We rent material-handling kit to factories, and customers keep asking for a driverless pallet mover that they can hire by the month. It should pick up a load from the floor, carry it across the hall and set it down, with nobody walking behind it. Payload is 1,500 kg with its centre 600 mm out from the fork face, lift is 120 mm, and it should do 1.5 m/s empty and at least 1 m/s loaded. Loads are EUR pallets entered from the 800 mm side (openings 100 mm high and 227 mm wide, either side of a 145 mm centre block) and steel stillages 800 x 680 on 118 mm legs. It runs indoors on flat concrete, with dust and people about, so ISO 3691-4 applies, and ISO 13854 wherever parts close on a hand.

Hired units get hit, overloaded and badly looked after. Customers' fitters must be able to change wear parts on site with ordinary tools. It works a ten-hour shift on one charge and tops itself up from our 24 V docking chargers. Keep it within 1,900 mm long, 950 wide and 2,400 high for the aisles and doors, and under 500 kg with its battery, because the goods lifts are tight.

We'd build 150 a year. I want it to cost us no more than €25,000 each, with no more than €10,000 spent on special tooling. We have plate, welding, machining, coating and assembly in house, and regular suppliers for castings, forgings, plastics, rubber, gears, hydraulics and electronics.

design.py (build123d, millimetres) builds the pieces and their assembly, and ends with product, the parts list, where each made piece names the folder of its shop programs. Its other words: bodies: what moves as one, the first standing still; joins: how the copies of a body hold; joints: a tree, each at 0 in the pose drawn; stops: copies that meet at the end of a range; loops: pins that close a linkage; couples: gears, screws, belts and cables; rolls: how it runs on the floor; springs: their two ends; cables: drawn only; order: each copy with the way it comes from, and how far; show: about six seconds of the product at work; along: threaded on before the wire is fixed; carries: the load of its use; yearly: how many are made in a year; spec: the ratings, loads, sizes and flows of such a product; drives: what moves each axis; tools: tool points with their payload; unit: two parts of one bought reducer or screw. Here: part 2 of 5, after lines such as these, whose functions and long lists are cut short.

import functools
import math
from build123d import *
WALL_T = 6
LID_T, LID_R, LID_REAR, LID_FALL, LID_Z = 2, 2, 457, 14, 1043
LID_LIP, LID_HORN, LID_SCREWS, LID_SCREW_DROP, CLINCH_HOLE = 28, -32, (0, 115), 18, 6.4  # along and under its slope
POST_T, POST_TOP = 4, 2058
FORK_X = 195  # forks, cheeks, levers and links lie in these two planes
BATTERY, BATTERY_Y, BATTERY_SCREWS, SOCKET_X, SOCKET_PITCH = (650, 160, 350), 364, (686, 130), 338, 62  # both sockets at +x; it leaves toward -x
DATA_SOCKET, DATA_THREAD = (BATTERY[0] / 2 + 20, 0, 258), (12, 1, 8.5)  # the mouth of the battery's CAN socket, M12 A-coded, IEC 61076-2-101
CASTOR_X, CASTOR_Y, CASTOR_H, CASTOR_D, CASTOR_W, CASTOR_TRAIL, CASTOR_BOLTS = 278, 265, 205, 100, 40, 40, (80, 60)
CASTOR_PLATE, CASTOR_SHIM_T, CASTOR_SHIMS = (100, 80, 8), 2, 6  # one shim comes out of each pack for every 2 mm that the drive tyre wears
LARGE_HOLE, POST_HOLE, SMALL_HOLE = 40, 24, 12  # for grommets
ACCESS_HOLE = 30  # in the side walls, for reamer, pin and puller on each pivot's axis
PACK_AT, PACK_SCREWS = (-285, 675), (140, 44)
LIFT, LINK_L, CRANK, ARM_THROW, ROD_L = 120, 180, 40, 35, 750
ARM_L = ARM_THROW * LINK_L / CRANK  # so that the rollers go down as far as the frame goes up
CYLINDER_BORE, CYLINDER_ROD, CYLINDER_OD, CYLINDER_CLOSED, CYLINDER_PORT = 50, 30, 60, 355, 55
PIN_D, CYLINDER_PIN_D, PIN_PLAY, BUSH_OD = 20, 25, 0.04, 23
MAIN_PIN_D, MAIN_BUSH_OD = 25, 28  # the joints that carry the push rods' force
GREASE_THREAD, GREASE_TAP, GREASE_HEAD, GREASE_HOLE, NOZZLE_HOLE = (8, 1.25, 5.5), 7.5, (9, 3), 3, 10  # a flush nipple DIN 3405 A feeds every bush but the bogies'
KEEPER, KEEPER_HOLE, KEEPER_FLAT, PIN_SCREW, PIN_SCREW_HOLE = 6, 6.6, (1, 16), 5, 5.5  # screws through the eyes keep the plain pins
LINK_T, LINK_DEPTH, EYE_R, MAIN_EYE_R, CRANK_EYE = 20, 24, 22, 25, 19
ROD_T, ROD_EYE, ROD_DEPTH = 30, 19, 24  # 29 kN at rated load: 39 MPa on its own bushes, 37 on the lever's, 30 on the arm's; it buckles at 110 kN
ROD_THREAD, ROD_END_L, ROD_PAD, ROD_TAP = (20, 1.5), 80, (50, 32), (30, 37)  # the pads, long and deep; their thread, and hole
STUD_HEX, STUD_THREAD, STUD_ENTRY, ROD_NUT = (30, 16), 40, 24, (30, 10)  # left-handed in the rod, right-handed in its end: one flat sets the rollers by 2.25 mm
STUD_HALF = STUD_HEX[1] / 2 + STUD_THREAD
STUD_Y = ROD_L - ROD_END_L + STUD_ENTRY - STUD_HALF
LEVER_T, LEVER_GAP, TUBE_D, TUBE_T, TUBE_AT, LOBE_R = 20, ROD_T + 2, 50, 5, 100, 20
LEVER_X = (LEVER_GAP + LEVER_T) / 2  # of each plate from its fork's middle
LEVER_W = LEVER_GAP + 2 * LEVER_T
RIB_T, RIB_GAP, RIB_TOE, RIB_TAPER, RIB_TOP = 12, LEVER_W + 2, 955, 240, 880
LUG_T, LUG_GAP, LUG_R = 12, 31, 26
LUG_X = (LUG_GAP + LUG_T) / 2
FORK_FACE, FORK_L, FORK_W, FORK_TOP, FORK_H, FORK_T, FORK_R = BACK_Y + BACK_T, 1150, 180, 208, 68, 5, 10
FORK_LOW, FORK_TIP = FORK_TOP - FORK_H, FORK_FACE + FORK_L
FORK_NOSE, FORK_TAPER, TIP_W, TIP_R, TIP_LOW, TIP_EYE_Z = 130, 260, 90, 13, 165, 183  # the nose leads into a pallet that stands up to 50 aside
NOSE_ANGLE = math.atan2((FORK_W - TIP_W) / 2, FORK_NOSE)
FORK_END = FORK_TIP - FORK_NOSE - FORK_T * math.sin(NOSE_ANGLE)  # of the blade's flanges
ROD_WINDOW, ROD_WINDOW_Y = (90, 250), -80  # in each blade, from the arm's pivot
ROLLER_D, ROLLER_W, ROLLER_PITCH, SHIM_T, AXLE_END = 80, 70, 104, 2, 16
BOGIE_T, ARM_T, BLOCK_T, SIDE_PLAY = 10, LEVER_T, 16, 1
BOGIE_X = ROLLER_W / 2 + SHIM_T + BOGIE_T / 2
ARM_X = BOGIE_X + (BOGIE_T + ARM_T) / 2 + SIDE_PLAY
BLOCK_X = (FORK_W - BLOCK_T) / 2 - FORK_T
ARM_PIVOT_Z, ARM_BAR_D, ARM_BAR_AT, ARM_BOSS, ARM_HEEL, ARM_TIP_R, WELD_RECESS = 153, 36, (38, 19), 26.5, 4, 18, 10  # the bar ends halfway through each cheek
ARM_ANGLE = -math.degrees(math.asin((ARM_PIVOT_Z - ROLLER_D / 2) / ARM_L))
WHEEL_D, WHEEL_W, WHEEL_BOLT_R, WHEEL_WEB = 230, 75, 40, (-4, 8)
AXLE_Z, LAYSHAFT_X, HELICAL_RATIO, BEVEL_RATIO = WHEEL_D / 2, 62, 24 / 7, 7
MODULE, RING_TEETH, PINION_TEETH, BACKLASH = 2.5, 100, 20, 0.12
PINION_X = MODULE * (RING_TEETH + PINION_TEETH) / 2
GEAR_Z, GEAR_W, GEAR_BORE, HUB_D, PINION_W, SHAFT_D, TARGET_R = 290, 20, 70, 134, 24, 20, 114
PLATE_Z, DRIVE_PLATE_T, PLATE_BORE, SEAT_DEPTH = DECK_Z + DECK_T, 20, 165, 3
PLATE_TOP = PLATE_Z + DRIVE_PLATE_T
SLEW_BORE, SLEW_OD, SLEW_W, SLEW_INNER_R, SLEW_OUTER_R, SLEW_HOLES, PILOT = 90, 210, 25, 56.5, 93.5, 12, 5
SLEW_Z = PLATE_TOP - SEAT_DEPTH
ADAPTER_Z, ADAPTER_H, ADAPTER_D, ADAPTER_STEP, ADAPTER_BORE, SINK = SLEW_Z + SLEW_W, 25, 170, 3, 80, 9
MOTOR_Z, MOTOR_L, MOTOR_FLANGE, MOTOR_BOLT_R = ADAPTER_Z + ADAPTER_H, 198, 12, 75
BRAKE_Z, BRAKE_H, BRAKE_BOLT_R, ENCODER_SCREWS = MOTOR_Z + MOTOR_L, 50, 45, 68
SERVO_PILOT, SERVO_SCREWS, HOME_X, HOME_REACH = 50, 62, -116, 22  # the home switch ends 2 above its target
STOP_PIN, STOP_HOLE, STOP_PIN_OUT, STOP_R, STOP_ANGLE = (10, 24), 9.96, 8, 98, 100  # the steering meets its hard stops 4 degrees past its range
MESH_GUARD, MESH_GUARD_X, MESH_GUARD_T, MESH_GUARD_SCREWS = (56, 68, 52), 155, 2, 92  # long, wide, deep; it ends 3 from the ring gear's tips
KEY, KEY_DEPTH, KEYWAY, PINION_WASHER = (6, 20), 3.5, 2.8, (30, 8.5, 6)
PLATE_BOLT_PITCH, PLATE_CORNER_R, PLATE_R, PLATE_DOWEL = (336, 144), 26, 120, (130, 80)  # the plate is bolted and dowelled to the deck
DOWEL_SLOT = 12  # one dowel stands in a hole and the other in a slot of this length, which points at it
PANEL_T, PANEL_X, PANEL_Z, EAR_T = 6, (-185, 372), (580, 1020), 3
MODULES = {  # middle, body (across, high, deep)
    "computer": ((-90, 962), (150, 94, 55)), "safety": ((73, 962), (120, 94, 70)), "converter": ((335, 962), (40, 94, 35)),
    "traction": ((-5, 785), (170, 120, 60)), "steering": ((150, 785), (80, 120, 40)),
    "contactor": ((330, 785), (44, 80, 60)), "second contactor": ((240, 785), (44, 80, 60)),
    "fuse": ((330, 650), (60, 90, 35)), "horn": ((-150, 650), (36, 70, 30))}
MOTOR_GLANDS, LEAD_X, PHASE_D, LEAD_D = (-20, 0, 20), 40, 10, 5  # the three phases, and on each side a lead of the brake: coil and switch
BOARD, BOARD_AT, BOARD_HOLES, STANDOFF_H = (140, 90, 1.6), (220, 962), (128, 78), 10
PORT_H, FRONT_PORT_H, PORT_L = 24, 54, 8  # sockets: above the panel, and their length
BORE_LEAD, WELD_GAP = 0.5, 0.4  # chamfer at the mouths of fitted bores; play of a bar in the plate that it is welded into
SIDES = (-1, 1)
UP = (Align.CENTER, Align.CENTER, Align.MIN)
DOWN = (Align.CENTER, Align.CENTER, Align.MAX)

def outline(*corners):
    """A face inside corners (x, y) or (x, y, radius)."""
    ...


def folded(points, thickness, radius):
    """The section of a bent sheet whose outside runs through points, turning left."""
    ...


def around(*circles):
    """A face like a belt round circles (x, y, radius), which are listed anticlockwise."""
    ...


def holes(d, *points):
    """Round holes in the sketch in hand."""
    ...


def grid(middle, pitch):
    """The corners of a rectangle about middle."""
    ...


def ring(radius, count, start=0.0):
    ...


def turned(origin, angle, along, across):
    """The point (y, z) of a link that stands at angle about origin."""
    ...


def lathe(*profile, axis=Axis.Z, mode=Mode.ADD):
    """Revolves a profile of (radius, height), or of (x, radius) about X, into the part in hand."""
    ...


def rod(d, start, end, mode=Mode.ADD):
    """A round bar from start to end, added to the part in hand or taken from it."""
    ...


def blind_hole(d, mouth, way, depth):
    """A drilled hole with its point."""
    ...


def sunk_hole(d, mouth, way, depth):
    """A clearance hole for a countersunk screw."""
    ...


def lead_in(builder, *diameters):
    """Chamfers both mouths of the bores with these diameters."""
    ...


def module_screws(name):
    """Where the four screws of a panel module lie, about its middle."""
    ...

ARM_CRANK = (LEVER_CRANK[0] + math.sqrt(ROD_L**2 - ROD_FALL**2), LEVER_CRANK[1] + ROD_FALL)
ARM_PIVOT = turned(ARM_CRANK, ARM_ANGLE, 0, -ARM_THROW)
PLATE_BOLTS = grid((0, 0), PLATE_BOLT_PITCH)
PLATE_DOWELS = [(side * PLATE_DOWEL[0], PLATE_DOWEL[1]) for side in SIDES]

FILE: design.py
def make_fork_blade():
    half, flat = FORK_W / 2, FORK_W / 2 - FORK_T - FORK_R
    shoulder = FORK_TIP - (flat - TIP_W / 2) / math.tan(NOSE_ANGLE)
    pivot, keel = ARM_PIVOT[0], ARM_PIVOT_Z - LOBE_R
    with BuildPart() as blade:
        with BuildSketch(Plane.XZ.offset(-FORK_FACE)):
            add(folded([(half, FORK_LOW), (half, FORK_TOP), (-half, FORK_TOP), (-half, FORK_LOW)], FORK_T, FORK_R))
        extrude(amount=FORK_FACE - FORK_END)
        with BuildSketch(Plane.XY.offset(FORK_TOP)):
            add(outline((-flat, FORK_END), (flat, FORK_END), (flat, shoulder), (TIP_W / 2, FORK_TIP, TIP_R), (-TIP_W / 2, FORK_TIP, TIP_R), (-flat, shoulder)))
        extrude(amount=-FORK_T)
        with BuildSketch(Plane.YZ.offset(-half), Plane.YZ.offset(half - FORK_T)):
            add(outline((pivot - 75, FORK_LOW), (pivot - 45, keel, 20), (pivot + 45, keel, 20), (pivot + 75, FORK_LOW)))  # the flanges reach under the arm's pin
        extrude(amount=FORK_T)
        with BuildSketch(Plane.YZ):
            add(outline((FORK_TIP - FORK_TAPER, FORK_LOW), (FORK_END, FORK_LOW), (FORK_END, TIP_LOW)))  # lead-in
            with Locations(ARM_PIVOT):
                Circle(MAIN_PIN_D / 2)
            with Locations(ARM_CRANK):
                Circle(NOZZLE_HOLE / 2)  # the rod's pin is greased through here
        extrude(amount=half, both=True, mode=Mode.SUBTRACT)
        lead_in(blade, MAIN_PIN_D)
        with BuildSketch(Plane.XY.offset(FORK_TOP)):
            with Locations((0, pivot + ROD_WINDOW_Y)):
                RectangleRounded(*ROD_WINDOW, 12)  # spanners reach the rod's stud and nuts from above, and its eye rises in here
            with Locations((0, pivot + ARM_L)):
                RectangleRounded(ROLLER_W + 8, ROLLER_PITCH + 56, 8)  # over the rollers of the lowered fork
        extrude(amount=-FORK_T, mode=Mode.SUBTRACT)
    return blade.part


def make_fork_tip():
    with BuildPart() as tip:
        with BuildSketch(Plane.XY.offset(TIP_LOW)):
            add(folded([(FORK_W / 2, -FORK_NOSE), (TIP_W / 2, 0), (-TIP_W / 2, 0), (-FORK_W / 2, -FORK_NOSE)], FORK_T, TIP_R - FORK_T))
        extrude(amount=FORK_TOP - FORK_T - TIP_LOW)
        rod(18, (0, 0, TIP_EYE_Z), (0, -FORK_T, TIP_EYE_Z), Mode.SUBTRACT)  # M18 x 1
    return tip.part


def make_pivot_block():
    with BuildPart() as block:
        with BuildSketch(Plane.YZ):
            add(outline((-45, -LOBE_R, 3), (45, -LOBE_R, 3), (55, 0, 8), (5, 24, 8), (-55, 24, 8)))  # it falls away under the grease gun's way
            holes(MAIN_PIN_D, (0, 0))
        extrude(amount=BLOCK_T / 2, both=True)
        lead_in(block, MAIN_PIN_D)
        sunk_hole(PIN_SCREW, (0, 0, -LOBE_R), (0, 0, 1), LOBE_R)
    return block.part


# ---------------------------------------------------------------- Lift linkage: each link lies along y from its first pin
LEVER_KEEPER, ARM_KEEPER = (0, LINK_L + LOBE_R - KEEPER_FLAT[0], -CRANK), (0, KEEPER_FLAT[0] - CRANK_EYE, ARM_THROW)  # the screws' seats, on the side that the rod doesn't press


def make_lever_plate():
    with BuildPart() as plate:
        with BuildSketch(Plane.YZ):
            add(around((0, 0, EYE_R), (LINK_L, -CRANK, LOBE_R), (LINK_L, 0, MAIN_EYE_R), (TUBE_AT, 0, 40)))
            holes(PIN_D, (0, 0))
            holes(MAIN_PIN_D, (LINK_L, -CRANK))
            holes(MAIN_BUSH_OD, (LINK_L, 0))
            holes(TUBE_D + WELD_GAP, (TUBE_AT, 0))
            with Locations(LEVER_KEEPER[1:]):
                Rectangle(LOBE_R, KEEPER_FLAT[1], align=(Align.MIN, Align.CENTER), mode=Mode.SUBTRACT)
        extrude(amount=LEVER_T / 2, both=True)
        lead_in(plate, PIN_D, MAIN_PIN_D, MAIN_BUSH_OD)
        rod(KEEPER_HOLE, LEVER_KEEPER, (0, LINK_L, -CRANK), Mode.SUBTRACT)
    return plate.part


def make_lever_tube():
    with BuildPart() as tube:
        with BuildSketch(Plane.YZ):
            Circle(TUBE_D / 2)
            Circle(TUBE_D / 2 - TUBE_T, mode=Mode.SUBTRACT)
        extrude(amount=FORK_X + LEVER_W / 2 + 8, both=True)
    return tube.part


def make_upper_link():
    with BuildPart() as link:
        with BuildSketch(Plane.YZ) as shape:
            Rectangle(LINK_L, LINK_DEPTH, align=(Align.MIN, Align.CENTER))
            with Locations((0, 0), (LINK_L, 0)):
                Circle(EYE_R)
            fillet([v for v in shape.vertices() if abs(abs(v.Y) - LINK_DEPTH / 2) < 0.01], 15)
            holes(BUSH_OD, (0, 0), (LINK_L, 0))
        extrude(amount=LINK_T / 2, both=True)
        lead_in(link, BUSH_OD)
    return link.part


def stud_hole(y, way):
    """The tapped hole for the push rod's stud, in the part in hand."""
    blind_hole(ROD_THREAD[0] - ROD_THREAD[1], (0, y, 0), (0, way, 0), ROD_TAP[1])
    rod(ROD_THREAD[0], (0, y, 0), (0, y + way * ROD_TAP[0], 0), Mode.SUBTRACT)


def make_rod_end():
    with BuildPart() as end:
        with BuildSketch(Plane.YZ):
            Rectangle(ROD_END_L, ROD_PAD[1], align=(Align.MAX, Align.CENTER))
            Circle(ROD_EYE)
            holes(MAIN_BUSH_OD, (0, 0))
            holes(2 * (ARM_THROW - ROD_EYE), turned((0, 0), ARM_ANGLE, 0, -ARM_THROW))  # clear of the arm's pin
        extrude(amount=ROD_T / 2, both=True)
        lead_in(end, MAIN_BUSH_OD)
        stud_hole(-ROD_END_L, 1)  # M20 x 1.5
    return end.part


def make_push_rod():
    end = STUD_Y - STUD_HALF + STUD_ENTRY
    pad, deep, half = end - ROD_PAD[0], ROD_PAD[1] / 2, ROD_DEPTH / 2
    with BuildPart() as bar:
        with BuildSketch(Plane.YZ) as shape:
            add(outline((0, -half), (pad - 30, -half), (pad, -deep), (end, -deep), (end, deep), (pad, deep), (pad - 30, half), (0, half)))
            Circle(ROD_EYE)
            fillet([v for v in shape.vertices() if abs(abs(v.Y) - half) < 0.01], 15)
            holes(MAIN_BUSH_OD, (0, 0))
        extrude(amount=ROD_T / 2, both=True)
        lead_in(bar, MAIN_BUSH_OD)
        stud_hole(end, -1)  # M20 x 1.5, left-hand
    return bar.part


def make_arm_cheek():
    with BuildPart() as cheek:
        with BuildSketch(Plane.YZ):
            add(around((-ARM_HEEL, 0, LOBE_R), (ARM_L, 0, ARM_TIP_R), (*ARM_BAR_AT, ARM_BOSS)))
            holes(ARM_BAR_D + WELD_GAP, ARM_BAR_AT)
            holes(MAIN_BUSH_OD, (0, 0))
            holes(PIN_D, (ARM_L, 0))
            holes(MAIN_PIN_D + 2, (0, ARM_THROW))  # the rod's pin and its reamer pass here
        extrude(amount=ARM_T / 2, both=True)
        lead_in(cheek, PIN_D, MAIN_BUSH_OD)
    return cheek.part


def make_arm_bar():
    with BuildPart() as bar:
        Cylinder(ARM_BAR_D / 2, 2 * (ARM_X - WELD_RECESS) + ARM_T, rotation=(0, 90, 0))
    return bar.part


def make_arm_crank():
    with BuildPart() as crank:
        with BuildSketch(Plane.YZ):
            add(around((0, ARM_THROW, CRANK_EYE), (*ARM_BAR_AT, ARM_BOSS)))
            holes(MAIN_PIN_D, (0, ARM_THROW))
            holes(ARM_BAR_D + WELD_GAP, ARM_BAR_AT)
            holes(MAIN_PIN_D + 4, (0, 0))  # clear of the arm's pin
            with Locations(ARM_KEEPER[1:]):
                Rectangle(CRANK_EYE, KEEPER_FLAT[1], align=(Align.MAX, Align.CENTER), mode=Mode.SUBTRACT)
        extrude(amount=LEVER_T / 2, both=True)
        lead_in(crank, MAIN_PIN_D)
        rod(KEEPER_HOLE, ARM_KEEPER, (0, 0, ARM_THROW), Mode.SUBTRACT)
    return crank.part


def make_bogie_plate():
    with BuildPart() as plate:
        with BuildSketch(Plane.YZ):
            SlotCenterToCenter(ROLLER_PITCH, 40)
            holes(BUSH_OD, (0, 0))
            holes(AXLE_END, (-ROLLER_PITCH / 2, 0), (ROLLER_PITCH / 2, 0))
        extrude(amount=BOGIE_T / 2, both=True)
        lead_in(plate, AXLE_END, BUSH_OD)
    return plate.part


# ---------------------------------------------------------------- Pins, along z
PIN_HEAD, PIN_TAIL, PIN_SEAT, PIN_PRESS, CLIP_SLOT, CLIP_T, END_PLAY, LEAD_IN = 4, 5, 10, 0.04, 1.3, 1.2, 1, 1
CLIP_GROOVE = {PIN_D: 19, MAIN_PIN_D: 23.9}  # DIN 471
LINK_GRIP, FRAME_GRIP, BOGIE_GRIP, CYLINDER_PIN_END = LEVER_W, RIB_GAP + 2 * RIB_T, 2 * ARM_X + ARM_T, LUG_GAP / 2 + LUG_T + LEAD_IN
ARM_PIN_END, ROD_PIN_END = FORK_W / 2 - GREASE_HEAD[1], LEVER_W / 2 - GREASE_HEAD[1]  # from the fork's middle; their nipples end flush
SPACER_D, SPACER_BORE = 30, 20.5
SPACER_L, PIVOT_SPACER_L = [(gap - LINK_T) / 2 - SIDE_PLAY for gap in (RIB_GAP, LEVER_GAP)]
PULLER, PULLER_DRILL, PULLER_TAP = 8, 6.8, (12, 17)  # M8 in each pin, for a puller; depths of thread and hole
LEVER_PIN_BUSHES = [FRAME_GRIP / 2 + side * LEVER_X for side in SIDES]
LINK_PIN_BORE, FRAME_PIN_BORE, LEVER_PIN_BORE = [PIN_HEAD + z + 2 for z in (LINK_GRIP / 2, FRAME_GRIP / 2, LEVER_PIN_BUSHES[1])]  # depths of the grease ways
ROD_PIN_BORE, ARM_PIN_BORE = ROD_PIN_END + 2, ARM_PIN_END - ARM_X + 2


def grease_holes(*heights):
    """Cross holes from the bore of the pin in hand to its bushes, square to the load."""
    for z in heights:
        rod(GREASE_HOLE, (0, -MAIN_PIN_D, z), (0, MAIN_PIN_D, z), Mode.SUBTRACT)


def grease_bore(end, depth):
    """The bore in one end of the plain pin in hand, tapped M8 for its nipple or a puller."""
    way = -math.copysign(1, end)
    blind_hole(PULLER_DRILL, (0, 0, end), (0, 0, way), depth)
    rod(GREASE_THREAD[0], (0, 0, end), (0, 0, end + way * GREASE_TAP), Mode.SUBTRACT)


def puller_hole(z, depth):
    """The tapped hole in the lower end of the pin in hand."""
    blind_hole(PULLER_DRILL, (0, 0, z), (0, 0, 1), depth)
    rod(PULLER, (0, 0, z), (0, 0, z + PULLER_TAP[0]), Mode.SUBTRACT)


def headed_pin(d, grip, bore=PULLER_TAP[1], bushes=()):
    """The head bears on z = 0. The seat under it is pressed into the first lug, so that only the bushes run."""
    r, groove, start = (d - PIN_PLAY) / 2, CLIP_GROOVE[d] / 2, grip + END_PLAY
    head, seat, end = d / 2 + 3, (d + PIN_PRESS) / 2, grip + PIN_TAIL
    with BuildPart() as pin:
        lathe((0, -PIN_HEAD), (head - LEAD_IN, -PIN_HEAD), (head, LEAD_IN - PIN_HEAD), (head, 0), (seat, 0), (seat, PIN_SEAT), (r, PIN_SEAT + LEAD_IN), (r, start),
              (groove, start), (groove, start + CLIP_SLOT), (r, start + CLIP_SLOT), (r, end - LEAD_IN), (r - LEAD_IN, end), (0, end))
        puller_hole(-PIN_HEAD, bore)
        grease_holes(*bushes)
    return pin.part


def make_link_pin():
    return headed_pin(PIN_D, LINK_GRIP, LINK_PIN_BORE, [LINK_GRIP / 2])


def make_frame_pin():
    return headed_pin(PIN_D, FRAME_GRIP, FRAME_PIN_BORE, [FRAME_GRIP / 2])


def make_bogie_pin():
    return headed_pin(PIN_D, BOGIE_GRIP)


def make_lever_pin():
    return headed_pin(MAIN_PIN_D, FRAME_GRIP, LEVER_PIN_BORE, LEVER_PIN_BUSHES)


def plain_pin(d, start, end):
    """A slip fit, kept by a screw."""
    with BuildPart() as pin:
        rod(d - PIN_PLAY, (0, 0, start), (0, 0, end))
        chamfer(pin.edges().filter_by(GeomType.CIRCLE), LEAD_IN)
    return pin.part


def make_cylinder_pin():
    with BuildPart() as pin:
        add(plain_pin(CYLINDER_PIN_D, -CYLINDER_PIN_END, CYLINDER_PIN_END))
        puller_hole(-CYLINDER_PIN_END, PULLER_TAP[1])
        rod(PIN_SCREW, (-CYLINDER_PIN_D, 0, LUG_X), (CYLINDER_PIN_D, 0, LUG_X), Mode.SUBTRACT)  # M5
    return pin.part


def make_rod_pin():
    with BuildPart() as pin:
        add(plain_pin(MAIN_PIN_D, -LEVER_W / 2, ROD_PIN_END))
        grease_bore(ROD_PIN_END, ROD_PIN_BORE)
        grease_holes(0)
        rod(KEEPER, (-MAIN_PIN_D, 0, -LEVER_X), (MAIN_PIN_D, 0, -LEVER_X), Mode.SUBTRACT)  # M6
    return pin.part


def make_arm_pin():
    with BuildPart() as pin:
        add(plain_pin(MAIN_PIN_D, -ARM_PIN_END, ARM_PIN_END))
        for side in SIDES:
            grease_bore(side * ARM_PIN_END, ARM_PIN_BORE)
            grease_holes(side * ARM_X)
            rod(PIN_SCREW, (0, -MAIN_PIN_D, side * BLOCK_X), (0, 0, side * BLOCK_X), Mode.SUBTRACT)  # M5, sealed by its screw's thread locker
    return pin.part


BEARING_OD, BEARING_W = 47, 14  # 6204
AXLE_COLLAR, AXLE_SHOULDER, AXLE_L = (26, ROLLER_W - 2 * BEARING_W), BOGIE_X - BOGIE_T / 2, 2 * BOGIE_X + BOGIE_T - 1


def make_roller_axle():
    collar, inner, end, tip = AXLE_COLLAR[0] / 2, AXLE_COLLAR[1] / 2, (AXLE_END + PIN_PRESS) / 2, AXLE_L / 2
    with BuildPart() as axle:
        lathe((0, 0), (collar, 0), (collar, inner - 0.5), (collar - 0.5, inner), (PIN_D / 2, inner), (PIN_D / 2, AXLE_SHOULDER - 0.5), (PIN_D / 2 - 0.5, AXLE_SHOULDER),  # seat of a 6204 bearing
              (end, AXLE_SHOULDER), (end, tip - LEAD_IN), (end - LEAD_IN, tip), (0, tip))
        mirror(about=Plane.XY)
    return axle.part


def spacer_ring(length):
    with BuildPart() as spacer:
        Cylinder(SPACER_D / 2, length)
        chamfer(spacer.edges().filter_by(GeomType.CIRCLE), 0.5)
        Hole(SPACER_BORE / 2)
    return spacer.part


def make_link_spacer():
    return spacer_ring(SPACER_L)


def make_pivot_spacer():
    return spacer_ring(PIVOT_SPACER_L)


# ---------------------------------------------------------------- Drive unit
def gear(teeth):
    """The outline of an involute spur gear of 20 degrees, with a tooth on +x."""
    pitch, pressure = MODULE * teeth / 2, math.radians(20)
    base, tip, root = pitch * math.cos(pressure), pitch + MODULE, pitch - 1.25 * MODULE

    def flank(radius, tooth, side):
        roll = math.acos(min(base / radius, 1))
        half = (math.pi * MODULE / 2 - BACKLASH) / (2 * pitch) + math.tan(pressure) - pressure - math.tan(roll) + roll
        angle = tooth * math.tau / teeth + side * half
        return radius * math.cos(angle), radius * math.sin(angle)

    start, edges = max(base, root), []
    for k in range(teeth):
        for side in SIDES:
            edges.append(Edge.make_three_point_arc(*[flank(r, k, side) for r in (start, pitch, tip)]))
            if start > root:
                edges.append(Edge.make_line(flank(root, k, side), flank(start, k, side)))
        edges += [Edge.make_line(flank(tip, k, -1), flank(tip, k, 1)), Edge.make_line(flank(root, k, 1), flank(root, k + 1, -1))]
    return Face(Wire(edges))


HUB_H, HUB_BORE, PILOT_PLAY, SEAT_PLAY = SLEW_Z - GEAR_Z - GEAR_W, 50, 0.04, 0.2
INNER_BOLTS = ring(SLEW_INNER_R, SLEW_HOLES)
OUTER_BOLTS = ring(SLEW_OUTER_R, SLEW_HOLES)
MOTOR_BOLTS = ring(MOTOR_BOLT_R, 4, 45)
BRAKE_BOLTS = ring(BRAKE_BOLT_R, 3, 90)
SERVO_BOLTS = grid((0, 0), (SERVO_SCREWS, SERVO_SCREWS))
STOP_PINS = [turned((0, 0), side * STOP_ANGLE, STOP_R, 0) for side in SIDES]
MESH_GUARD_BOLTS = [(MESH_GUARD_X, side * MESH_GUARD_SCREWS / 2) for side in SIDES]
TOOLING_HOLES = [(-170, side * 30) for side in SIDES]


def make_ring_gear():
    with BuildPart() as wheel:
        with BuildSketch():
            add(gear(RING_TEETH))
            holes(GEAR_BORE, (0, 0))
            holes(9, *INNER_BOLTS)
            holes(6, (-TARGET_R, 0))  # M6: this screw's head is the home switch's target
            holes(STOP_HOLE, (STOP_R, 0))
        extrude(amount=GEAR_W)
        lead_in(wheel, GEAR_BORE, STOP_HOLE)
    return wheel.part


def make_gear_hub():
    bore, spigot, pilot, top = HUB_BORE / 2, (GEAR_BORE - PILOT_PLAY) / 2, (SLEW_BORE - PILOT_PLAY) / 2, HUB_H + PILOT
    with BuildPart() as hub:
        lathe((bore, -PILOT), (spigot - LEAD_IN, -PILOT), (spigot, LEAD_IN - PILOT), (spigot, 0), (HUB_D / 2, 0), (HUB_D / 2, HUB_H), (pilot, HUB_H), (pilot, top - LEAD_IN), (pilot - LEAD_IN, top), (bore, top))
        with Locations(*INNER_BOLTS):
            Hole(4.5)
    return hub.part


def make_steering_pinion():
    with BuildPart() as pinion:
        with BuildSketch():
            add(gear(PINION_TEETH))
            holes(SHAFT_D, (0, 0))
        extrude(amount=PINION_W)
        lead_in(pinion, SHAFT_D)
        Box(SHAFT_D / 2 + KEYWAY, KEY[0], PINION_W, align=(Align.MIN, Align.CENTER, Align.MIN), mode=Mode.SUBTRACT)
    return pinion.part


def make_pinion_washer():
    outside, bore, thick = PINION_WASHER
    with BuildPart() as washer:
        Cylinder(outside / 2, thick, align=UP)
        chamfer(washer.edges().filter_by(GeomType.CIRCLE), 0.5)
        Hole(bore / 2)
    return washer.part


def make_pinion_guard():
    (length, width, depth), thick, brim = MESH_GUARD, MESH_GUARD_T, MESH_GUARD_SCREWS / 2 + 10
    with BuildPart() as guard:
        with BuildSketch(Plane.YZ.offset(MESH_GUARD_X)):
            add(folded([(-brim, -thick), (-width / 2, -thick), (-width / 2, -depth), (width / 2, -depth), (width / 2, -thick), (brim, -thick)], thick, thick))
        extrude(amount=length / 2, both=True)
        with Locations(*MESH_GUARD_BOLTS):
            Hole(2.75, thick)
    return guard.part


def make_motor_adapter():
    pilot, bore = (SLEW_BORE - PILOT_PLAY) / 2, ADAPTER_BORE / 2
    with BuildPart() as adapter:
        lathe((bore, -PILOT), (pilot - LEAD_IN, -PILOT), (pilot, LEAD_IN - PILOT), (pilot, 0), (HUB_D / 2, 0), (HUB_D / 2, ADAPTER_STEP), (ADAPTER_D / 2, ADAPTER_STEP),
              (ADAPTER_D / 2, ADAPTER_H - LEAD_IN), (ADAPTER_D / 2 - LEAD_IN, ADAPTER_H), (bore + LEAD_IN, ADAPTER_H), (bore, ADAPTER_H - LEAD_IN))
        with Locations(*[(x, y, ADAPTER_H) for x, y in INNER_BOLTS]):
            CounterBoreHole(4.5, 7.5, SINK)
        with Locations(*MOTOR_BOLTS):
            Hole(4)  # M8
    return adapter.part


def dowel_slot():
    with BuildSketch() as slot:
        with Locations(PLATE_DOWELS[1]):
            SlotOverall(DOWEL_SLOT, STOP_PIN[0] + PILOT_PLAY)
    return slot.sketch


def make_drive_plate():
    with BuildPart() as plate:
        with BuildSketch():
            corners = [(x, y, PLATE_CORNER_R) for x, y in PLATE_BOLTS]
            add(around(*corners[2:], (0, 0, PLATE_R), *corners[1::-1], (0, 0, PLATE_R)))
            holes(PLATE_BORE, (0, 0))
            holes(13.5, *PLATE_BOLTS)
            holes(STOP_PIN[0], PLATE_DOWELS[0])
            holes(SERVO_PILOT, (PINION_X, 0))
            holes(8, *OUTER_BOLTS)  # M8
            holes(6, *[(PINION_X + x, y) for x, y in SERVO_BOLTS])  # M6
            holes(5, *MESH_GUARD_BOLTS)  # M5
            holes(12, (HOME_X, 0))  # M12 x 1
            holes(6.6, *TOOLING_HOLES)
            holes(STOP_HOLE, *STOP_PINS)
        extrude(amount=-DRIVE_PLATE_T)
        Cylinder((SLEW_OD + SEAT_PLAY) / 2, SEAT_DEPTH, align=DOWN, mode=Mode.SUBTRACT)  # seat of the slewing bearing
        lead_in(plate, STOP_HOLE, STOP_PIN[0])
        seats = plate.edges().group_by(Axis.Z)[-1].filter_by(GeomType.CIRCLE).filter_by(lambda edge: edge.is_closed and 2 * edge.radius > SERVO_PILOT - 1)
        chamfer(seats, BORE_LEAD)
        extrude(dowel_slot(), amount=-DRIVE_PLATE_T, mode=Mode.SUBTRACT)
        chamfer(plate.edges(Select.LAST).filter_by(Plane.XY), BORE_LEAD)
    return plate.part


# ---------------------------------------------------------------- Bought: fasteners and bearings
CAP_HEADS = {3: (5.5, 2.5), 4: (7, 3), 5: (8.5, 4), 6: (10, 5), 8: (13, 6), 10: (16, 8), 12: (18, 10)}  # ISO 4762: head, key


@functools.cache
def make_cap_screw(d, length):
    head, key = CAP_HEADS[d]
    with BuildPart() as screw:
        lathe((0, -length), (0.4 * d, -length), (d / 2, 0.1 * d - length), (d / 2, 0), (head / 2, 0), (head / 2, 0.9 * d), (head / 2 - 0.1 * d, d), (0, d))
        with BuildSketch(Plane.XY.offset(d)):
            RegularPolygon(key / 2, 6, major_radius=False)
        extrude(amount=-0.55 * d, mode=Mode.SUBTRACT)
    return screw.part


@functools.cache
def make_button_screw(length, d=5):  # ISO 7380
    head, high, key = min(0.95 * d, 5.25), 0.55 * d, {4: 2.5, 5: 3, 6: 4}[d]
    with BuildPart() as screw:
        lathe((0, -length), (0.4 * d, -length), (d / 2, 0.1 * d - length), (d / 2, 0), (head, 0), (head, 0.08 * d), (0.72 * d, 0.44 * d, 0.6 * d), (0.38 * d, high), (0, high))
        with BuildSketch(Plane.XY.offset(high)):
            RegularPolygon(key / 2, 6, major_radius=False)
        extrude(amount=-0.36 * d, mode=Mode.SUBTRACT)
    return screw.part


@functools.cache
def make_sunk_screw(d, length):  # ISO 10642
    with BuildPart() as screw:
        lathe((0, -length), (0.4 * d, -length), (d / 2, 0.1 * d - length), (d / 2, -0.62 * d), (1.12 * d, 0), (0, 0))
        with BuildSketch():
            RegularPolygon((d - 2) / 2, 6, major_radius=False)
        extrude(amount=-0.36 * d, mode=Mode.SUBTRACT)
    return screw.part


def make_door_stud():  # DIN 923 M5 x 2.5
    with BuildPart() as stud:
        lathe((0, -7), (2, -7), (2.5, -6.5), (2.5, 0), (3.5, 0), (3.5, 2.5), (5.5, 2.5), (5.5, 5.2, 0.5), (0, 5.2))
        with Locations((0, 0, 5.2)):
            Box(12, 1.2, 1.3, align=DOWN, mode=Mode.SUBTRACT)
    return stud.part


def make_thumb_screw():  # DIN 653 M5 x 10
    with BuildPart() as screw:
        lathe((0, -10), (2, -10), (2.5, -9.5), (2.5, 0), (9.5, 0), (10, 0.5), (10, 3.5), (9.5, 4), (0, 4))
        with PolarLocations(10, 57):
            Box(0.6, 0.6, 4, rotation=(0, 0, 45), align=UP, mode=Mode.SUBTRACT)  # knurl
    return screw.part


def make_rod_stud():
    with BuildPart() as stud:
        Cylinder(ROD_THREAD[0] / 2, 2 * STUD_HALF)
        chamfer(stud.edges().filter_by(GeomType.CIRCLE), 1)
        with BuildSketch():
            RegularPolygon(STUD_HEX[0] / 2, 6, major_radius=False)
        extrude(amount=STUD_HEX[1] / 2, both=True)
    return stud.part


def make_grease_nipple():
    (d, _, length), (flats, high) = GREASE_THREAD, GREASE_HEAD
    with BuildPart() as nipple:
        with BuildSketch():
            RegularPolygon(flats / 2, 6, major_radius=False)
        extrude(amount=high)
        lathe((0, -length), (0.4 * d, -length), (d / 2, 0.1 * d - length), (d / 2, 0), (0, 0))
        with Locations((0, 0, high)):
            CounterSinkHole(1, 3, counter_sink_angle=120)
    return nipple.part


@functools.cache
def make_ring(bore, outside, length):
    with BuildPart() as part:
        Cylinder(outside / 2, length)
        Hole(bore / 2)
    return part.part


@functools.cache
def make_bush(bore, outside, length):
    with BuildPart() as bush:
        Cylinder(outside / 2, length, align=UP)
        chamfer(bush.edges().filter_by(GeomType.CIRCLE), 1, math.tan(math.radians(20)), reference=bush.faces().filter_by(GeomType.CYLINDER)[0])
        Hole(bore / 2)
        chamfer(bush.edges().filter_by(GeomType.CIRCLE).filter_by(lambda edge: abs(edge.radius - bore / 2) < 0.01), 0.3)
        with Locations((0, -outside / 2, 0)):
            Box(0.1 + 0.008 * outside, outside, 3 * length, mode=Mode.SUBTRACT)  # the joint
    return bush.part


def make_shim():
    with BuildPart() as shim:
        Cylinder(14, SHIM_T, align=UP)
        Hole(PIN_D / 2 + 0.03)
    return shim.part


def make_nut(d, flats, high):
    with BuildPart() as nut:
        with BuildSketch():
            RegularPolygon(flats / 2, 6, major_radius=False)
            holes(d, (0, 0))
        extrude(amount=high)
    return nut.part


def make_clinch_nut():
    with BuildPart() as nut:
        lathe((2.5, -0.9), (CLINCH_HOLE / 2, -0.9), (CLINCH_HOLE / 2, 0), (4.35, 0), (4.35, 2), (2.5, 2))
    return nut.part


GROMMETS = {  # hole, bore, wall, grams
    "Large grommet": (LARGE_HOLE, 32, WALL_T, 8), "Post grommet": (POST_HOLE, 21, POST_T, 2), "Small grommet": (SMALL_HOLE, 9.6, WALL_T, 1), "Lid grommet": (SMALL_HOLE, 9.6, LID_T, 1)}


def make_grommet(name):
    """The wall lies under z = 0."""
    hole, inside, wall, _ = GROMMETS[name]
    bore, waist, lip = inside / 2, hole / 2, hole / 2 + 2
    with BuildPart() as grommet:
        lathe((bore, 2, 0.5), (lip, 2, 0.8), (lip, 0), (waist, 0), (waist, -wall), (lip, -wall), (lip, -wall - 2, 0.8), (bore, -wall - 2, 0.5))
    return grommet.part


def make_access_plug():
    waist, lip = ACCESS_HOLE / 2, ACCESS_HOLE / 2 + 2
    with BuildPart() as cap:
        lathe((0, 2), (lip, 2, 0.8), (lip, 0), (waist, 0), (waist, -WALL_T), (lip, -WALL_T), (lip, -WALL_T - 2, 0.8), (waist - 3, -WALL_T - 2), (waist - 3, 0), (0, 0))
    return cap.part


def make_dowel():  # ISO 2338
    with BuildPart() as dowel:
        Cylinder(STOP_PIN[0] / 2, STOP_PIN[1], align=UP)
        chamfer(dowel.edges().filter_by(GeomType.CIRCLE), 1)
    return dowel.part


def make_standoff():
    with BuildPart() as standoff:
        with BuildSketch():
            RegularPolygon(2.75, 6, major_radius=False)
        extrude(amount=STANDOFF_H)
        rod(3, (0, 0, 0), (0, 0, -6))
        rod(3, (0, 0, STANDOFF_H), (0, 0, STANDOFF_H - 7), Mode.SUBTRACT)
    return standoff.part

@functools.cache
def make_circlip(d):
    inner = CLIP_GROOVE[d] / 2
    with BuildPart() as clip:
        with BuildSketch():
            with Locations((0, 0.5)):
                Circle(inner + 2.1)
            with Locations((0, -inner - 1)):
                RectangleRounded(11.6, 5.6, 1.5)
            Circle(inner, mode=Mode.SUBTRACT)
            Rectangle(3.6, 2 * inner, align=(Align.CENTER, Align.MAX), mode=Mode.SUBTRACT)
            holes(2, (-3.8, -inner - 1.4), (3.8, -inner - 1.4))
        extrude(amount=CLIP_T)
    return clip.part


def make_key():
    with BuildPart() as key:
        with BuildSketch():
            SlotOverall(KEY[1], KEY[0])
        extrude(amount=KEY[0])
        chamfer(key.edges().group_by(Axis.Z)[0] + key.edges().group_by(Axis.Z)[-1], 0.3)
    return key.part


def key_floor(shaft, z):
    """The floor of a key's seat, in the +x side of a shaft."""
    return Plane((shaft / 2 - KEY_DEPTH, 0, z), (0, 0, 1), (1, 0, 0))


def key_seat(shaft, z):
    """Cuts the seat of a key into the shaft in hand."""
    with BuildSketch(key_floor(shaft, z)) as seat:
        SlotOverall(KEY[1], KEY[0])
    extrude(seat.sketch, amount=KEY[0], mode=Mode.SUBTRACT)


def hub_bore(shaft, low, high):
    """Cuts a keyed bore into the hub in hand."""
    rod(shaft, (0, 0, low), (0, 0, high), Mode.SUBTRACT)
    with Locations((0, 0, low)):
        Box(shaft / 2 + KEYWAY, KEY[0], high - low, align=(Align.MIN, Align.CENTER, Align.MIN), mode=Mode.SUBTRACT)


def make_bearing_inner():
    return make_ring(PIN_D, 28.6, BEARING_W)


def make_bearing_outer():
    with BuildPart() as outer:
        Cylinder(BEARING_OD / 2, BEARING_W)
        chamfer(outer.edges().filter_by(GeomType.CIRCLE), 0.4)
        Hole(14.35)
    return outer.part


def slewing_race(gap):
    """The V between the rings of the crossed-roller bearing, bottom to top."""
    pitch = 74 + gap
    return [(pitch, 0), (pitch, SLEW_W / 2 - 7), (pitch + 7, SLEW_W / 2), (pitch, SLEW_W / 2 + 7), (pitch, SLEW_W)]


def make_slewing_inner():
    with BuildPart() as part:
        lathe((SLEW_BORE / 2, 0), *slewing_race(-0.05), (SLEW_BORE / 2, SLEW_W))
        with Locations(*INNER_BOLTS):
            Hole(4.5)
    return part.part


def make_slewing_outer():
    with BuildPart() as part:
        lathe((SLEW_OD / 2, 0), *slewing_race(0.05), (SLEW_OD / 2, SLEW_W))
        with Locations(*[(x, y, SLEW_W) for x, y in OUTER_BOLTS]):
            CounterBoreHole(4.5, 7, SINK)
    return part.part


# ---------------------------------------------------------------- Bought: drive
WHEEL_BOLTS = ring(WHEEL_BOLT_R, 5, 90)
MOTOR_SHAFT, BRAKE_SHAFT, COUPLING_KEY_Z, BRAKE_KEY_Z = 22, 20, MOTOR_Z - 25, BRAKE_Z + 19
GLAND_Y, GLAND_Z, ENCODER_GLAND_X = -80, BRAKE_Z + 5, 8
LEAD_Z, RELEASE_ANGLE = 36, 240  # the brake's lead and its release lever lie on the side that never faces the panel
BRAKE_GLAND = [Vector(LEAD_X, GLAND_Y).normalized() * radius + (0, 0, LEAD_Z) for radius in (50, 58)]
BRAKE_SWITCH, BRAKE_SWITCH_GLAND = (28, 16, 14), (0, -57, BRAKE_H + 2)


def make_gearbox_case():
    with BuildPart() as case:
        with BuildSketch(Plane.XY.offset(238)):
            add(around((0, 0, 78), (LAYSHAFT_X, 0, 58)))
        extrude(amount=GEAR_Z - 238)
        with BuildSketch(Plane.YZ.offset(42)):
            add(around((0, AXLE_Z, 82), (0, 225, 42)))
        extrude(amount=56)
        rod(70, (98, 0, AXLE_Z), (110, 0, AXLE_Z))  # bearing cap
        rod(18, (98, 0, 200), (104, 0, 200))  # oil plug
        rod(GEAR_BORE - PILOT_PLAY, (0, 0, GEAR_Z), (0, 0, GEAR_Z + 6))
        chamfer(case.edges().group_by(Axis.Z)[-1], LEAD_IN)
        with BuildSketch(Plane.XY.offset(247.9)):
            add(around((0, 0, 17), (LAYSHAFT_X, 0, 51)))
        extrude(amount=16.2, mode=Mode.SUBTRACT)
        rod(148, (50, 0, AXLE_Z), (90, 0, AXLE_Z), Mode.SUBTRACT)
        rod(40.1, (40, 0, AXLE_Z), (104, 0, AXLE_Z), Mode.SUBTRACT)
        rod(20.1, (LAYSHAFT_X, 0, AXLE_Z + 60), (LAYSHAFT_X, 0, 250), Mode.SUBTRACT)
        rod(22.1, (0, 0, 260), (0, 0, GEAR_Z + 6), Mode.SUBTRACT)
        with Locations(*[(x, y, GEAR_Z) for x, y in INNER_BOLTS]):
            Hole(4, 18)
    return case.part


def make_gearbox_input():
    with BuildPart() as shaft:
        lathe((0, 248), (13.8, 248), (13.8, 264), (11, 264), (11, 330), (20, 330), (20, MOTOR_Z - 5), (0, MOTOR_Z - 5))
        hub_bore(MOTOR_SHAFT, MOTOR_Z - 45, MOTOR_Z)
    return shaft.part


def make_gearbox_layshaft():
    with BuildPart() as shaft:
        lathe((0, AXLE_Z + 53), (53 / BEVEL_RATIO, AXLE_Z + 53), (10, AXLE_Z + 70), (10, 248), (48, 248), (48, 264), (0, 264))
    return shaft.part


def make_gearbox_output():
    face = WHEEL_WEB[1]
    with BuildPart() as shaft:
        lathe((face - 10, 0), (face - 10, 22.48), (face, 22.48), (face, 52), (face + 16, 52), (face + 16, 20), (50.1, 20), (50.1, 26), (53, 26), (53, 20), (76, 20), (76, 53),
              (LAYSHAFT_X + 53 / BEVEL_RATIO + 0.3, 53), (LAYSHAFT_X + 10.3, 70), (84, 70), (84, 26), (89.9, 26), (89.9, 20), (102, 20), (102, 0), axis=Axis.X)
        for y, z in WHEEL_BOLTS:
            rod(10, (face, y, z), (face + 16, y, z), Mode.SUBTRACT)
    return shaft.part


def make_wheel_centre():
    half, (outer, inner) = WHEEL_W / 2, WHEEL_WEB
    with BuildPart() as centre:
        lathe((outer, 22.5), (outer, 78, 8), (-half, 82), (-half, 92), (half, 92), (half, 82), (inner, 78, 8), (inner, 22.5), axis=Axis.X)
        for y, z in WHEEL_BOLTS:
            rod(11, (outer, y, z), (inner, y, z), Mode.SUBTRACT)
    return centre.part


def make_drive_tyre():
    half = WHEEL_W / 2
    with BuildPart() as tyre:
        lathe((-half, 92), (-half, WHEEL_D / 2, 8), (half, WHEEL_D / 2, 8), (half, 92), axis=Axis.X)
    return tyre.part


def make_traction_stator():
    with BuildPart() as motor:
        lathe((12.55, -4), (ADAPTER_BORE / 2 - 0.02, -4), (ADAPTER_BORE / 2 - 0.02, 0), (ADAPTER_D / 2, 0), (ADAPTER_D / 2, MOTOR_FLANGE), (60, MOTOR_FLANGE), (60, MOTOR_L), (12.55, MOTOR_L),
              (12.55, 170.1), (36, 170.1), (36, 29.9), (12.55, 29.9))
        with Locations((0, 0, MOTOR_FLANGE + 10)):
            with PolarLocations(61, 20):
                Box(7, 4, MOTOR_L - 40, align=UP)  # cooling ribs
        with Locations((0, GLAND_Y + 4, MOTOR_L - 40)):
            Box(70, 40, 66)  # terminal box
        for x in MOTOR_GLANDS:
            rod(17, (x, GLAND_Y, MOTOR_L - 8), (x, GLAND_Y, GLAND_Z - MOTOR_Z))
        with Locations(*[(x, y, MOTOR_FLANGE) for x, y in MOTOR_BOLTS]):
            Hole(4.5, MOTOR_FLANGE)
        with Locations(*[(x, y, MOTOR_L) for x, y in BRAKE_BOLTS]):
            Hole(2.5, 14)
    return motor.part


def make_traction_rotor():
    top = MOTOR_L + BRAKE_H
    with BuildPart() as rotor:
        lathe((0, -42), (MOTOR_SHAFT / 2, -42), (MOTOR_SHAFT / 2, -4), (12.5, -4), (12.5, 30), (35, 30), (35, 170), (12.5, 170), (12.5, MOTOR_L), (BRAKE_SHAFT / 2, MOTOR_L),
              (BRAKE_SHAFT / 2, top - 10), (5, top - 10), (5, top + 22), (0, top + 22))
        key_seat(MOTOR_SHAFT, COUPLING_KEY_Z - MOTOR_Z)
        key_seat(BRAKE_SHAFT, BRAKE_KEY_Z - MOTOR_Z)
    return rotor.part


def make_brake_body():
    with BuildPart() as brake:
        lathe((15.1, 0), (51.5, 0), (51.5, 7), (15.1, 7))  # friction flange
        lathe((15.1, 15), (51, 15), (51, 21), (51.5, 21), (51.5, BRAKE_H - 1), (50.5, BRAKE_H), (15.1, BRAKE_H))  # armature and coil
        for x, y in BRAKE_BOLTS:
            rod(9, (x, y, 7), (x, y, 15))
        rod(9, *BRAKE_GLAND)
        with Locations((*BRAKE_SWITCH_GLAND[:2], LEAD_Z + 3)):
            Box(*BRAKE_SWITCH)  # the microswitch, which feels the armature
        rod(9, (*BRAKE_SWITCH_GLAND[:2], LEAD_Z), BRAKE_SWITCH_GLAND)
        with BuildSketch(Plane.XY.offset(18).rotated((0, 0, RELEASE_ANGLE))):  # hand release: yoke and lever
            Circle(55)
            Circle(50, mode=Mode.SUBTRACT)
            Rectangle(55, 110, align=(Align.MIN, Align.CENTER), mode=Mode.INTERSECT)
        extrude(amount=10)
        for d, start, end in ((8, 53, 85), (16, 85, 105)):
            rod(d, (*turned((0, 0), RELEASE_ANGLE, start, 0), 23), (*turned((0, 0), RELEASE_ANGLE, end, 0), 23))
        with Locations(*BRAKE_BOLTS):
            Hole(2.75)
        with Locations(*[(side * ENCODER_SCREWS / 2, 0, BRAKE_H) for side in SIDES]):
            Hole(2, 8)
    return brake.part


def make_brake_disc():
    with BuildPart() as disc:
        lathe((0, 7.3), (39, 7.3), (39, 14.7), (15, 14.7), (15, 30), (0, 30))  # released
        hub_bore(BRAKE_SHAFT, 7, 30)
    return disc.part


def make_traction_encoder():
    with BuildPart() as encoder:
        Cylinder(29, 32, align=UP)
        chamfer(encoder.edges().group_by(Axis.Z)[-1], 2)
        with BuildSketch():
            SlotCenterToCenter(ENCODER_SCREWS, 11)
            holes(4.5, *[(side * ENCODER_SCREWS / 2, 0) for side in SIDES])
        extrude(amount=2)
        for side in SIDES:
            rod(10, (side * ENCODER_GLAND_X, 0, 32), (side * ENCODER_GLAND_X, 0, 40))
        rod(10.2, (0, 0, 0), (0, 0, 25), Mode.SUBTRACT)
    return encoder.part


SERVO_L, SERVO_PORTS = 225, (130, 170, 210)  # motor, its encoder, and the safety encoder
PINION_Z = GEAR_Z - (PINION_W - GEAR_W) / 2


def make_steering_motor_case():
    with BuildPart() as case:
        lathe((12.55, -5), (SERVO_PILOT / 2 - 0.02, -5), (SERVO_PILOT / 2 - 0.02, 0), (31, 0), (31, 85), (29, 85), (29, 90), (30, 90), (30, 195), (28, 195), (28, SERVO_L, 5), (0, SERVO_L),
              (0, 40.1), (20, 40.1), (20, 29.9), (12.55, 29.9))
        with BuildSketch():
            RectangleRounded(80, 80, 8)
            holes(6.6, *SERVO_BOLTS)
            holes(25.1, (0, 0))
        extrude(amount=10)
        for z in SERVO_PORTS:
            rod(14, (0, -25, z), (0, -40, z))
    return case.part


def make_steering_motor_shaft():
    low = PINION_Z - PLATE_TOP
    with BuildPart() as shaft:
        lathe((4, low + 1), (SHAFT_D / 2, low + 1), (SHAFT_D / 2, low + PINION_W), (12.5, low + PINION_W), (12.5, 30), (19.9, 30), (19.9, 40), (0, 40), (0, low + 21), (4, low + 21))
        key_seat(SHAFT_D, low + PINION_W / 2)
    return shaft.part


# The sprung castor: (y, z) under its top plate, with the arm on its rebound stop
CASTOR_AXLE, CASTOR_PIVOT, CASTOR_STOP, CASTOR_SWING = (CASTOR_TRAIL, CASTOR_D / 2 - CASTOR_H), (-35, -110), 40, 7.5
CASTOR_SPRING, CASTOR_SPRING_Y, CASTOR_SEATS = (40, 6), 42, (-93, -28)
CASTOR_ARM_X, CASTOR_LEG_X = CASTOR_W / 2 + 0.1, CASTOR_W / 2 + 5.2  # their inner faces


def make_castor_plate():
    with BuildPart() as plate:
        with BuildSketch():
            RectangleRounded(*CASTOR_PLATE)
            holes(9, *grid((0, 0), CASTOR_BOLTS))
        extrude(amount=-6)
        lathe((0, -6), (34, -6), (34, -16), (12, -16), (12, -28.1), (18, -28.1), (18, -32), (0, -32))  # race and king pin
    return plate.part


def make_castor_fork():
    (y, z), top, outer = CASTOR_PIVOT, CASTOR_SEATS[1], CASTOR_LEG_X + 6
    with BuildPart() as fork:
        with BuildSketch(Plane.YZ):
            add(outline((y - 14, -16.1), (y - 14, z - 14, 13), (y + 16, z - 14, 13), (20, -16.1)))
        extrude(amount=outer, both=True)
        with Locations((0, 0, top)):
            Box(2 * CASTOR_LEG_X, 200, 200, align=DOWN, mode=Mode.SUBTRACT)
        with BuildSketch(Plane.XY.offset(top)):
            add(around((0, 0, 36), (0, CASTOR_SPRING_Y, 24)))
        extrude(amount=-top - 16.1)
        Hole(12.05)
        rod(27, (0, CASTOR_SPRING_Y, top), (0, CASTOR_SPRING_Y, top - 6))  # centres the spring
        for d, high in ((14, z), (12, z + CASTOR_STOP)):  # pivot and stop bar
            rod(d, (-outer, y, high), (outer, y, high))
    return fork.part


def make_castor_arm():
    (y, z), seat, outer = CASTOR_PIVOT, CASTOR_SEATS[0], CASTOR_ARM_X + 5
    with BuildPart() as arm:
        with BuildSketch(Plane.YZ):
            add(around((y, z, 14), (*CASTOR_AXLE, 14), (CASTOR_SPRING_Y + 12, seat - 8, 10), (y + 2, z + CASTOR_STOP, 15)))
            holes(14.1, CASTOR_PIVOT)
            with BuildLine(mode=Mode.PRIVATE):
                travel = CenterArc(CASTOR_PIVOT, CASTOR_STOP, 90, -CASTOR_SWING)
            SlotArc(travel, 12.1, mode=Mode.SUBTRACT)
        extrude(amount=outer, both=True)
        Box(2 * CASTOR_ARM_X, 400, 400, mode=Mode.SUBTRACT)
        with Locations((0, CASTOR_SPRING_Y, seat)):
            Box(2 * outer, 42, 8, align=DOWN)  # the spring's seat
            Cylinder(13.5, 6, align=UP)
        rod(15, (-outer, *CASTOR_AXLE), (outer, *CASTOR_AXLE))
    return arm.part


def make_castor_spring():
    with BuildPart() as spring:
        Cylinder(CASTOR_SPRING[0] / 2, CASTOR_SEATS[1] - CASTOR_SEATS[0], align=UP)
        Hole(CASTOR_SPRING[0] / 2 - CASTOR_SPRING[1])
    return spring.part


def make_castor_wheel():
    half = CASTOR_W / 2
    with BuildPart() as wheel:
        lathe((-half, 7.55), (-half, 20), (6 - half, 22), (6 - half, 34), (-half, 36), (-half, CASTOR_D / 2, 8), (half, CASTOR_D / 2, 8), (half, 36), (half - 6, 34), (half - 6, 22), (half, 20), (half, 7.55), axis=Axis.X)
    return wheel.part


def make_load_roller():
    half, seat, bore = ROLLER_W / 2, ROLLER_W / 2 - BEARING_W, (BEARING_OD - 0.02) / 2  # N7
    with BuildPart() as roller:
        lathe((20, -seat), (bore, -seat), (bore, -half), (ROLLER_D / 2, -half, 3), (ROLLER_D / 2, half, 3), (bore, half), (bore, seat), (20, seat))
    return roller.part


# ---------------------------------------------------------------- Bought: hydraulics
CYLINDER_NECK, PORT_D, PORT_OUT, VALVE_L = 29, 16.7, 40, 36  # ports G3/8
NIPPLE, ELBOW_R, ELBOW_OUT, ELBOW_L, HOSE_BEND = (16, 10), 20, 32, 57, 80  # M16 x 1.5 with 24 degree cone; EN 857 1SC DN6 hose bends on 75
BARREL_FLOOR, BARREL_END, PISTON_L = 51, CYLINDER_CLOSED - CYLINDER_NECK - 12, 60
STROKE_END = BARREL_FLOOR + LIFT + PISTON_L
PISTON_STOP = 10  # the piston lands on a spigot, which keeps the port open
BREATHER_D, BREATHER_Z = 3, STROKE_END - 2


def cylinder_eye(way):
    with BuildPart() as eye:
        with BuildSketch(Plane.YZ):
            Circle(25)
            with Locations((0, way * CYLINDER_NECK / 2)):
                Rectangle(40, CYLINDER_NECK)
            holes(CYLINDER_PIN_D + 0.1, (0, 0))
        extrude(amount=(LUG_GAP - 1) / 2, both=True)
    return eye.part


def make_cylinder_barrel():
    outer, bore, gland = CYLINDER_OD / 2, CYLINDER_BORE / 2, CYLINDER_ROD / 2 + 0.05
    with BuildPart() as barrel:
        rod(25, (-20, 0, CYLINDER_PORT), (-PORT_OUT, 0, CYLINDER_PORT))
        rod(16, (-20, 0, BREATHER_Z), (-PORT_OUT, 0, BREATHER_Z))
        Cylinder(bore, BARREL_END, align=UP, mode=Mode.SUBTRACT)
        lathe((0, CYLINDER_NECK), (outer - 2, CYLINDER_NECK), (outer, CYLINDER_NECK + 2), (outer, BARREL_END - 2), (outer - 2, BARREL_END), (gland, BARREL_END), (gland, STROKE_END),
              (bore, STROKE_END), (bore, BARREL_FLOOR), (0, BARREL_FLOOR))
        add(cylinder_eye(1))
        rod(PORT_D, (-PORT_OUT, 0, CYLINDER_PORT), (12 - PORT_OUT, 0, CYLINDER_PORT), Mode.SUBTRACT)
        rod(7, (-PORT_OUT, 0, CYLINDER_PORT), (-20, 0, CYLINDER_PORT), Mode.SUBTRACT)
        rod(BREATHER_D, (-PORT_OUT, 0, BREATHER_Z), (-20, 0, BREATHER_Z), Mode.SUBTRACT)
    return barrel.part


def make_cylinder_rod():
    tail, piston, shaft = BARREL_FLOOR - CYLINDER_CLOSED, CYLINDER_BORE / 2 - 0.05, CYLINDER_ROD / 2
    with BuildPart() as part:
        lathe((0, tail), (shaft, tail), (shaft, tail + PISTON_STOP), (piston, tail + PISTON_STOP), (piston, tail + PISTON_L), (shaft, tail + PISTON_L), (shaft, -CYLINDER_NECK), (0, -CYLINDER_NECK))
        add(cylinder_eye(-1))
    return part.part


def make_burst_valve():
    with BuildPart() as valve:
        with BuildSketch():
            RegularPolygon(11, 6, major_radius=False)
        extrude(amount=VALVE_L - 12)
        rod(PORT_D, (0, 0, -10), (0, 0, 0))
        rod(NIPPLE[0], (0, 0, 0), (0, 0, VALVE_L))
        Hole(3.5)
    return valve.part


def make_hose_elbow():
    """The nipple ends at z = 0, and the hose leaves along x."""
    start = ELBOW_OUT - ELBOW_R
    with BuildPart() as elbow:
        with BuildLine() as bend:
            FilletPolyline((0, 0, 0), (0, 0, ELBOW_OUT), (ELBOW_L, 0, ELBOW_OUT), radius=ELBOW_R)
        with BuildSketch():
            Circle(5)
        sweep(path=bend.line)
        with BuildSketch(Plane.XY.offset(-NIPPLE[1])):
            RegularPolygon(9.5, 6, major_radius=False)
        extrude(amount=NIPPLE[1] + start - 4)  # swivel nut
        rod(18, (ELBOW_R + 4, 0, ELBOW_OUT), (ELBOW_L, 0, ELBOW_OUT))  # swaged ferrule
        rod(NIPPLE[0], (0, 0, -NIPPLE[1]), (0, 0, 0), Mode.SUBTRACT)
        with BuildSketch():
            Circle(3)
        sweep(path=bend.line, mode=Mode.SUBTRACT)
    return elbow.part


PACK_OUT, PACK_BLOCK, PACK_FLANGE = 68, (120, 70), 8  # its axis before the wall; the valve block. Drawn with the wall at y = 0.
PACK_BOLTS, PACK_PORT = grid((0, 0), (100, 100)), (78, -PACK_OUT - 20, 0)


def make_pack_block():
    with BuildPart() as block:
        with BuildSketch(Plane.XZ):
            RectangleRounded(PACK_SCREWS[0] + 22, PACK_BLOCK[1], 5)
            holes(6.6, *grid((0, 0), PACK_SCREWS))
        extrude(amount=6)
        with Locations((0, -PACK_OUT + 1, 0)):
            Box(PACK_BLOCK[0], 124, PACK_BLOCK[1])
        rod(36, (-25, -128, 0), (-25, -172, 0))  # lowering valve
        rod(20, (28, -128, -16), (28, -150, -16))  # relief valve
        rod(10, (28, -128, 16), (28, -146, 16))
        rod(24, (28, -146, 16), (28, -156, 16))  # knob for lowering by hand
        rod(22, (60, *PACK_PORT[1:]), (66, *PACK_PORT[1:]))
        rod(NIPPLE[0], (60, *PACK_PORT[1:]), PACK_PORT)
        for x, y in PACK_BOLTS:
            rod(6, (x, y - PACK_OUT, -PACK_BLOCK[1] / 2), (x, y - PACK_OUT, PACK_BLOCK[1] / 2), Mode.SUBTRACT)
    return block.part


def pack_flange():
    with BuildSketch() as flange:
        RectangleRounded(PACK_BLOCK[0], PACK_BLOCK[0], 10)
        holes(6.6, *PACK_BOLTS)
    return flange.sketch


def make_pack_motor():
    with BuildPart() as motor:
        lathe((0, 0), (57, 0), (57, 150), (55, 150), (55, 175, 10), (0, 175))
        extrude(pack_flange(), amount=PACK_FLANGE)
        rod(44, (0, -74, 75), (0, -74, 145))  # start solenoid
        for x, y, z in ((0, -80, 145), (20, 0, 175)):
            rod(12, (x, y, z), (x, y, z + 10))
    return motor.part


def make_pack_tank():
    with BuildPart() as tank:
        lathe((0, 0), (58, 0), (58, -165, 20), (0, -165))
        extrude(pack_flange(), amount=-PACK_FLANGE)
        rod(26, (0, -50, -40), (0, -82, -25))  # filler and breather
    return tank.part


# ---------------------------------------------------------------- Bought: electrics
PORTS = {  # sockets on each module's underside, on its top, and in a second row on each, by x on the panel
    "computer": ((-155, -135, -115, -75, -55, -35, -95), (-60,)),
    "safety": (range(24, 123, 14), range(30, 111, 20), range(24, 123, 14), (40,)),
    "converter": ((321, 335, 349),),
    "traction": ((), (-70, -45, -20, 10, 35, 60)),
    "steering": ((122, 140, 158, 178), (125, 145, 165)),
    "contactor": ((), (318,)),
    "second contactor": ((), (228,)),
    "fuse": (),
    "horn": ((), (-150,))}
PORT_ROWS = ((-1, PORT_H), (1, PORT_H), (-1, FRONT_PORT_H), (1, FRONT_PORT_H))
STUDS = {"traction": [(x, -40) for x in (-15, 5, 25, 75)] + [(75, 10)], "fuse": [(0, -28), (0, 28), (21, 0), (-21, 12), (-21, -12)],
         **{name: [(0, -22), (0, 22)] for name in ("contactor", "second contactor")}}


def make_module(name):
    (x, _), (across, high, deep) = MODULES[name]
    with BuildPart() as module:
        with BuildSketch():
            RectangleRounded(across + 24, high, 4)
            holes(4.5, *module_screws(name))
        extrude(amount=EAR_T)
        with BuildSketch():
            RectangleRounded(across, high, 5)
        extrude(amount=deep)
        chamfer(module.edges().group_by(Axis.Z)[-1], 1.5)
        if name in ("computer", "converter", "steering"):
            with Locations((0, 0, deep)):
                with GridLocations(10, 0, across // 10 - 1, 1):
                    Box(5, high, 8, mode=Mode.SUBTRACT)  # cooling fins
        for (side, out), ports in zip(PORT_ROWS, PORTS[name]):
            for port in ports:
                rod(11, (port - x, side * high / 2, out), (port - x, side * (high / 2 + PORT_L), out))
        for u, v in STUDS.get(name, ()):
            rod(14, (u, v, deep), (u, v, deep + PORT_L))
    return module.part


PLUG_Z, PLUG_H, PLUG_NOSE = 100, 70, (18, 46, 24)  # the plugs' cable ends lie PLUG_Z above the battery's foot


def make_battery():
    length, width, high = BATTERY
    with BuildPart() as battery:
        with BuildSketch():
            RectangleRounded(BATTERY_SCREWS[0] + 24, width - 10, 5)
            holes(6.6, *grid((0, 0), BATTERY_SCREWS))
            with Locations(*[(side * (length / 2 + 20), 0) for side in SIDES]):
                Rectangle(40, 90, mode=Mode.SUBTRACT)
        extrude(amount=4)
        Box(length, width, high, align=UP)
        for side in SIDES:
            with Locations((SOCKET_X, side * SOCKET_PITCH / 2, PLUG_Z + PLUG_H)):
                Box(26, 56, 60, align=UP)  # socket
                Box(*PLUG_NOSE, align=UP, mode=Mode.SUBTRACT)
            with BuildSketch(Plane.XY.offset(high - 60)):  # bow handle
                with Locations((side * length / 2, 0)):
                    RectangleRounded(96, 116, 20)
                    RectangleRounded(72, 92, 8, mode=Mode.SUBTRACT)
            extrude(amount=16)
        rod(18, (length / 2, *DATA_SOCKET[1:]), DATA_SOCKET)
        rod(DATA_THREAD[0], DATA_SOCKET, Vector(DATA_SOCKET) - (DATA_THREAD[2] + 2, 0, 0), Mode.SUBTRACT)
    return battery.part


def make_battery_plug():
    with BuildPart() as plug:
        Box(25, 54, PLUG_H, align=UP)
        chamfer(plug.edges().filter_by(Axis.Z), 3)
        with Locations((0, 0, PLUG_H)):
            Box(PLUG_NOSE[0] + PIN_PRESS, *PLUG_NOSE[1:], align=UP)  # its contacts grip in the socket
        chamfer(plug.edges().group_by(Axis.Z)[-1], 1)
    return plug.part


DATA_RING, DATA_CUP, DATA_BODY, DATA_BEND, DATA_ARM = (20, 5.5), 10, 19, 17.5, 29  # the plug's ring bears on z = 0, and its lead leaves along x
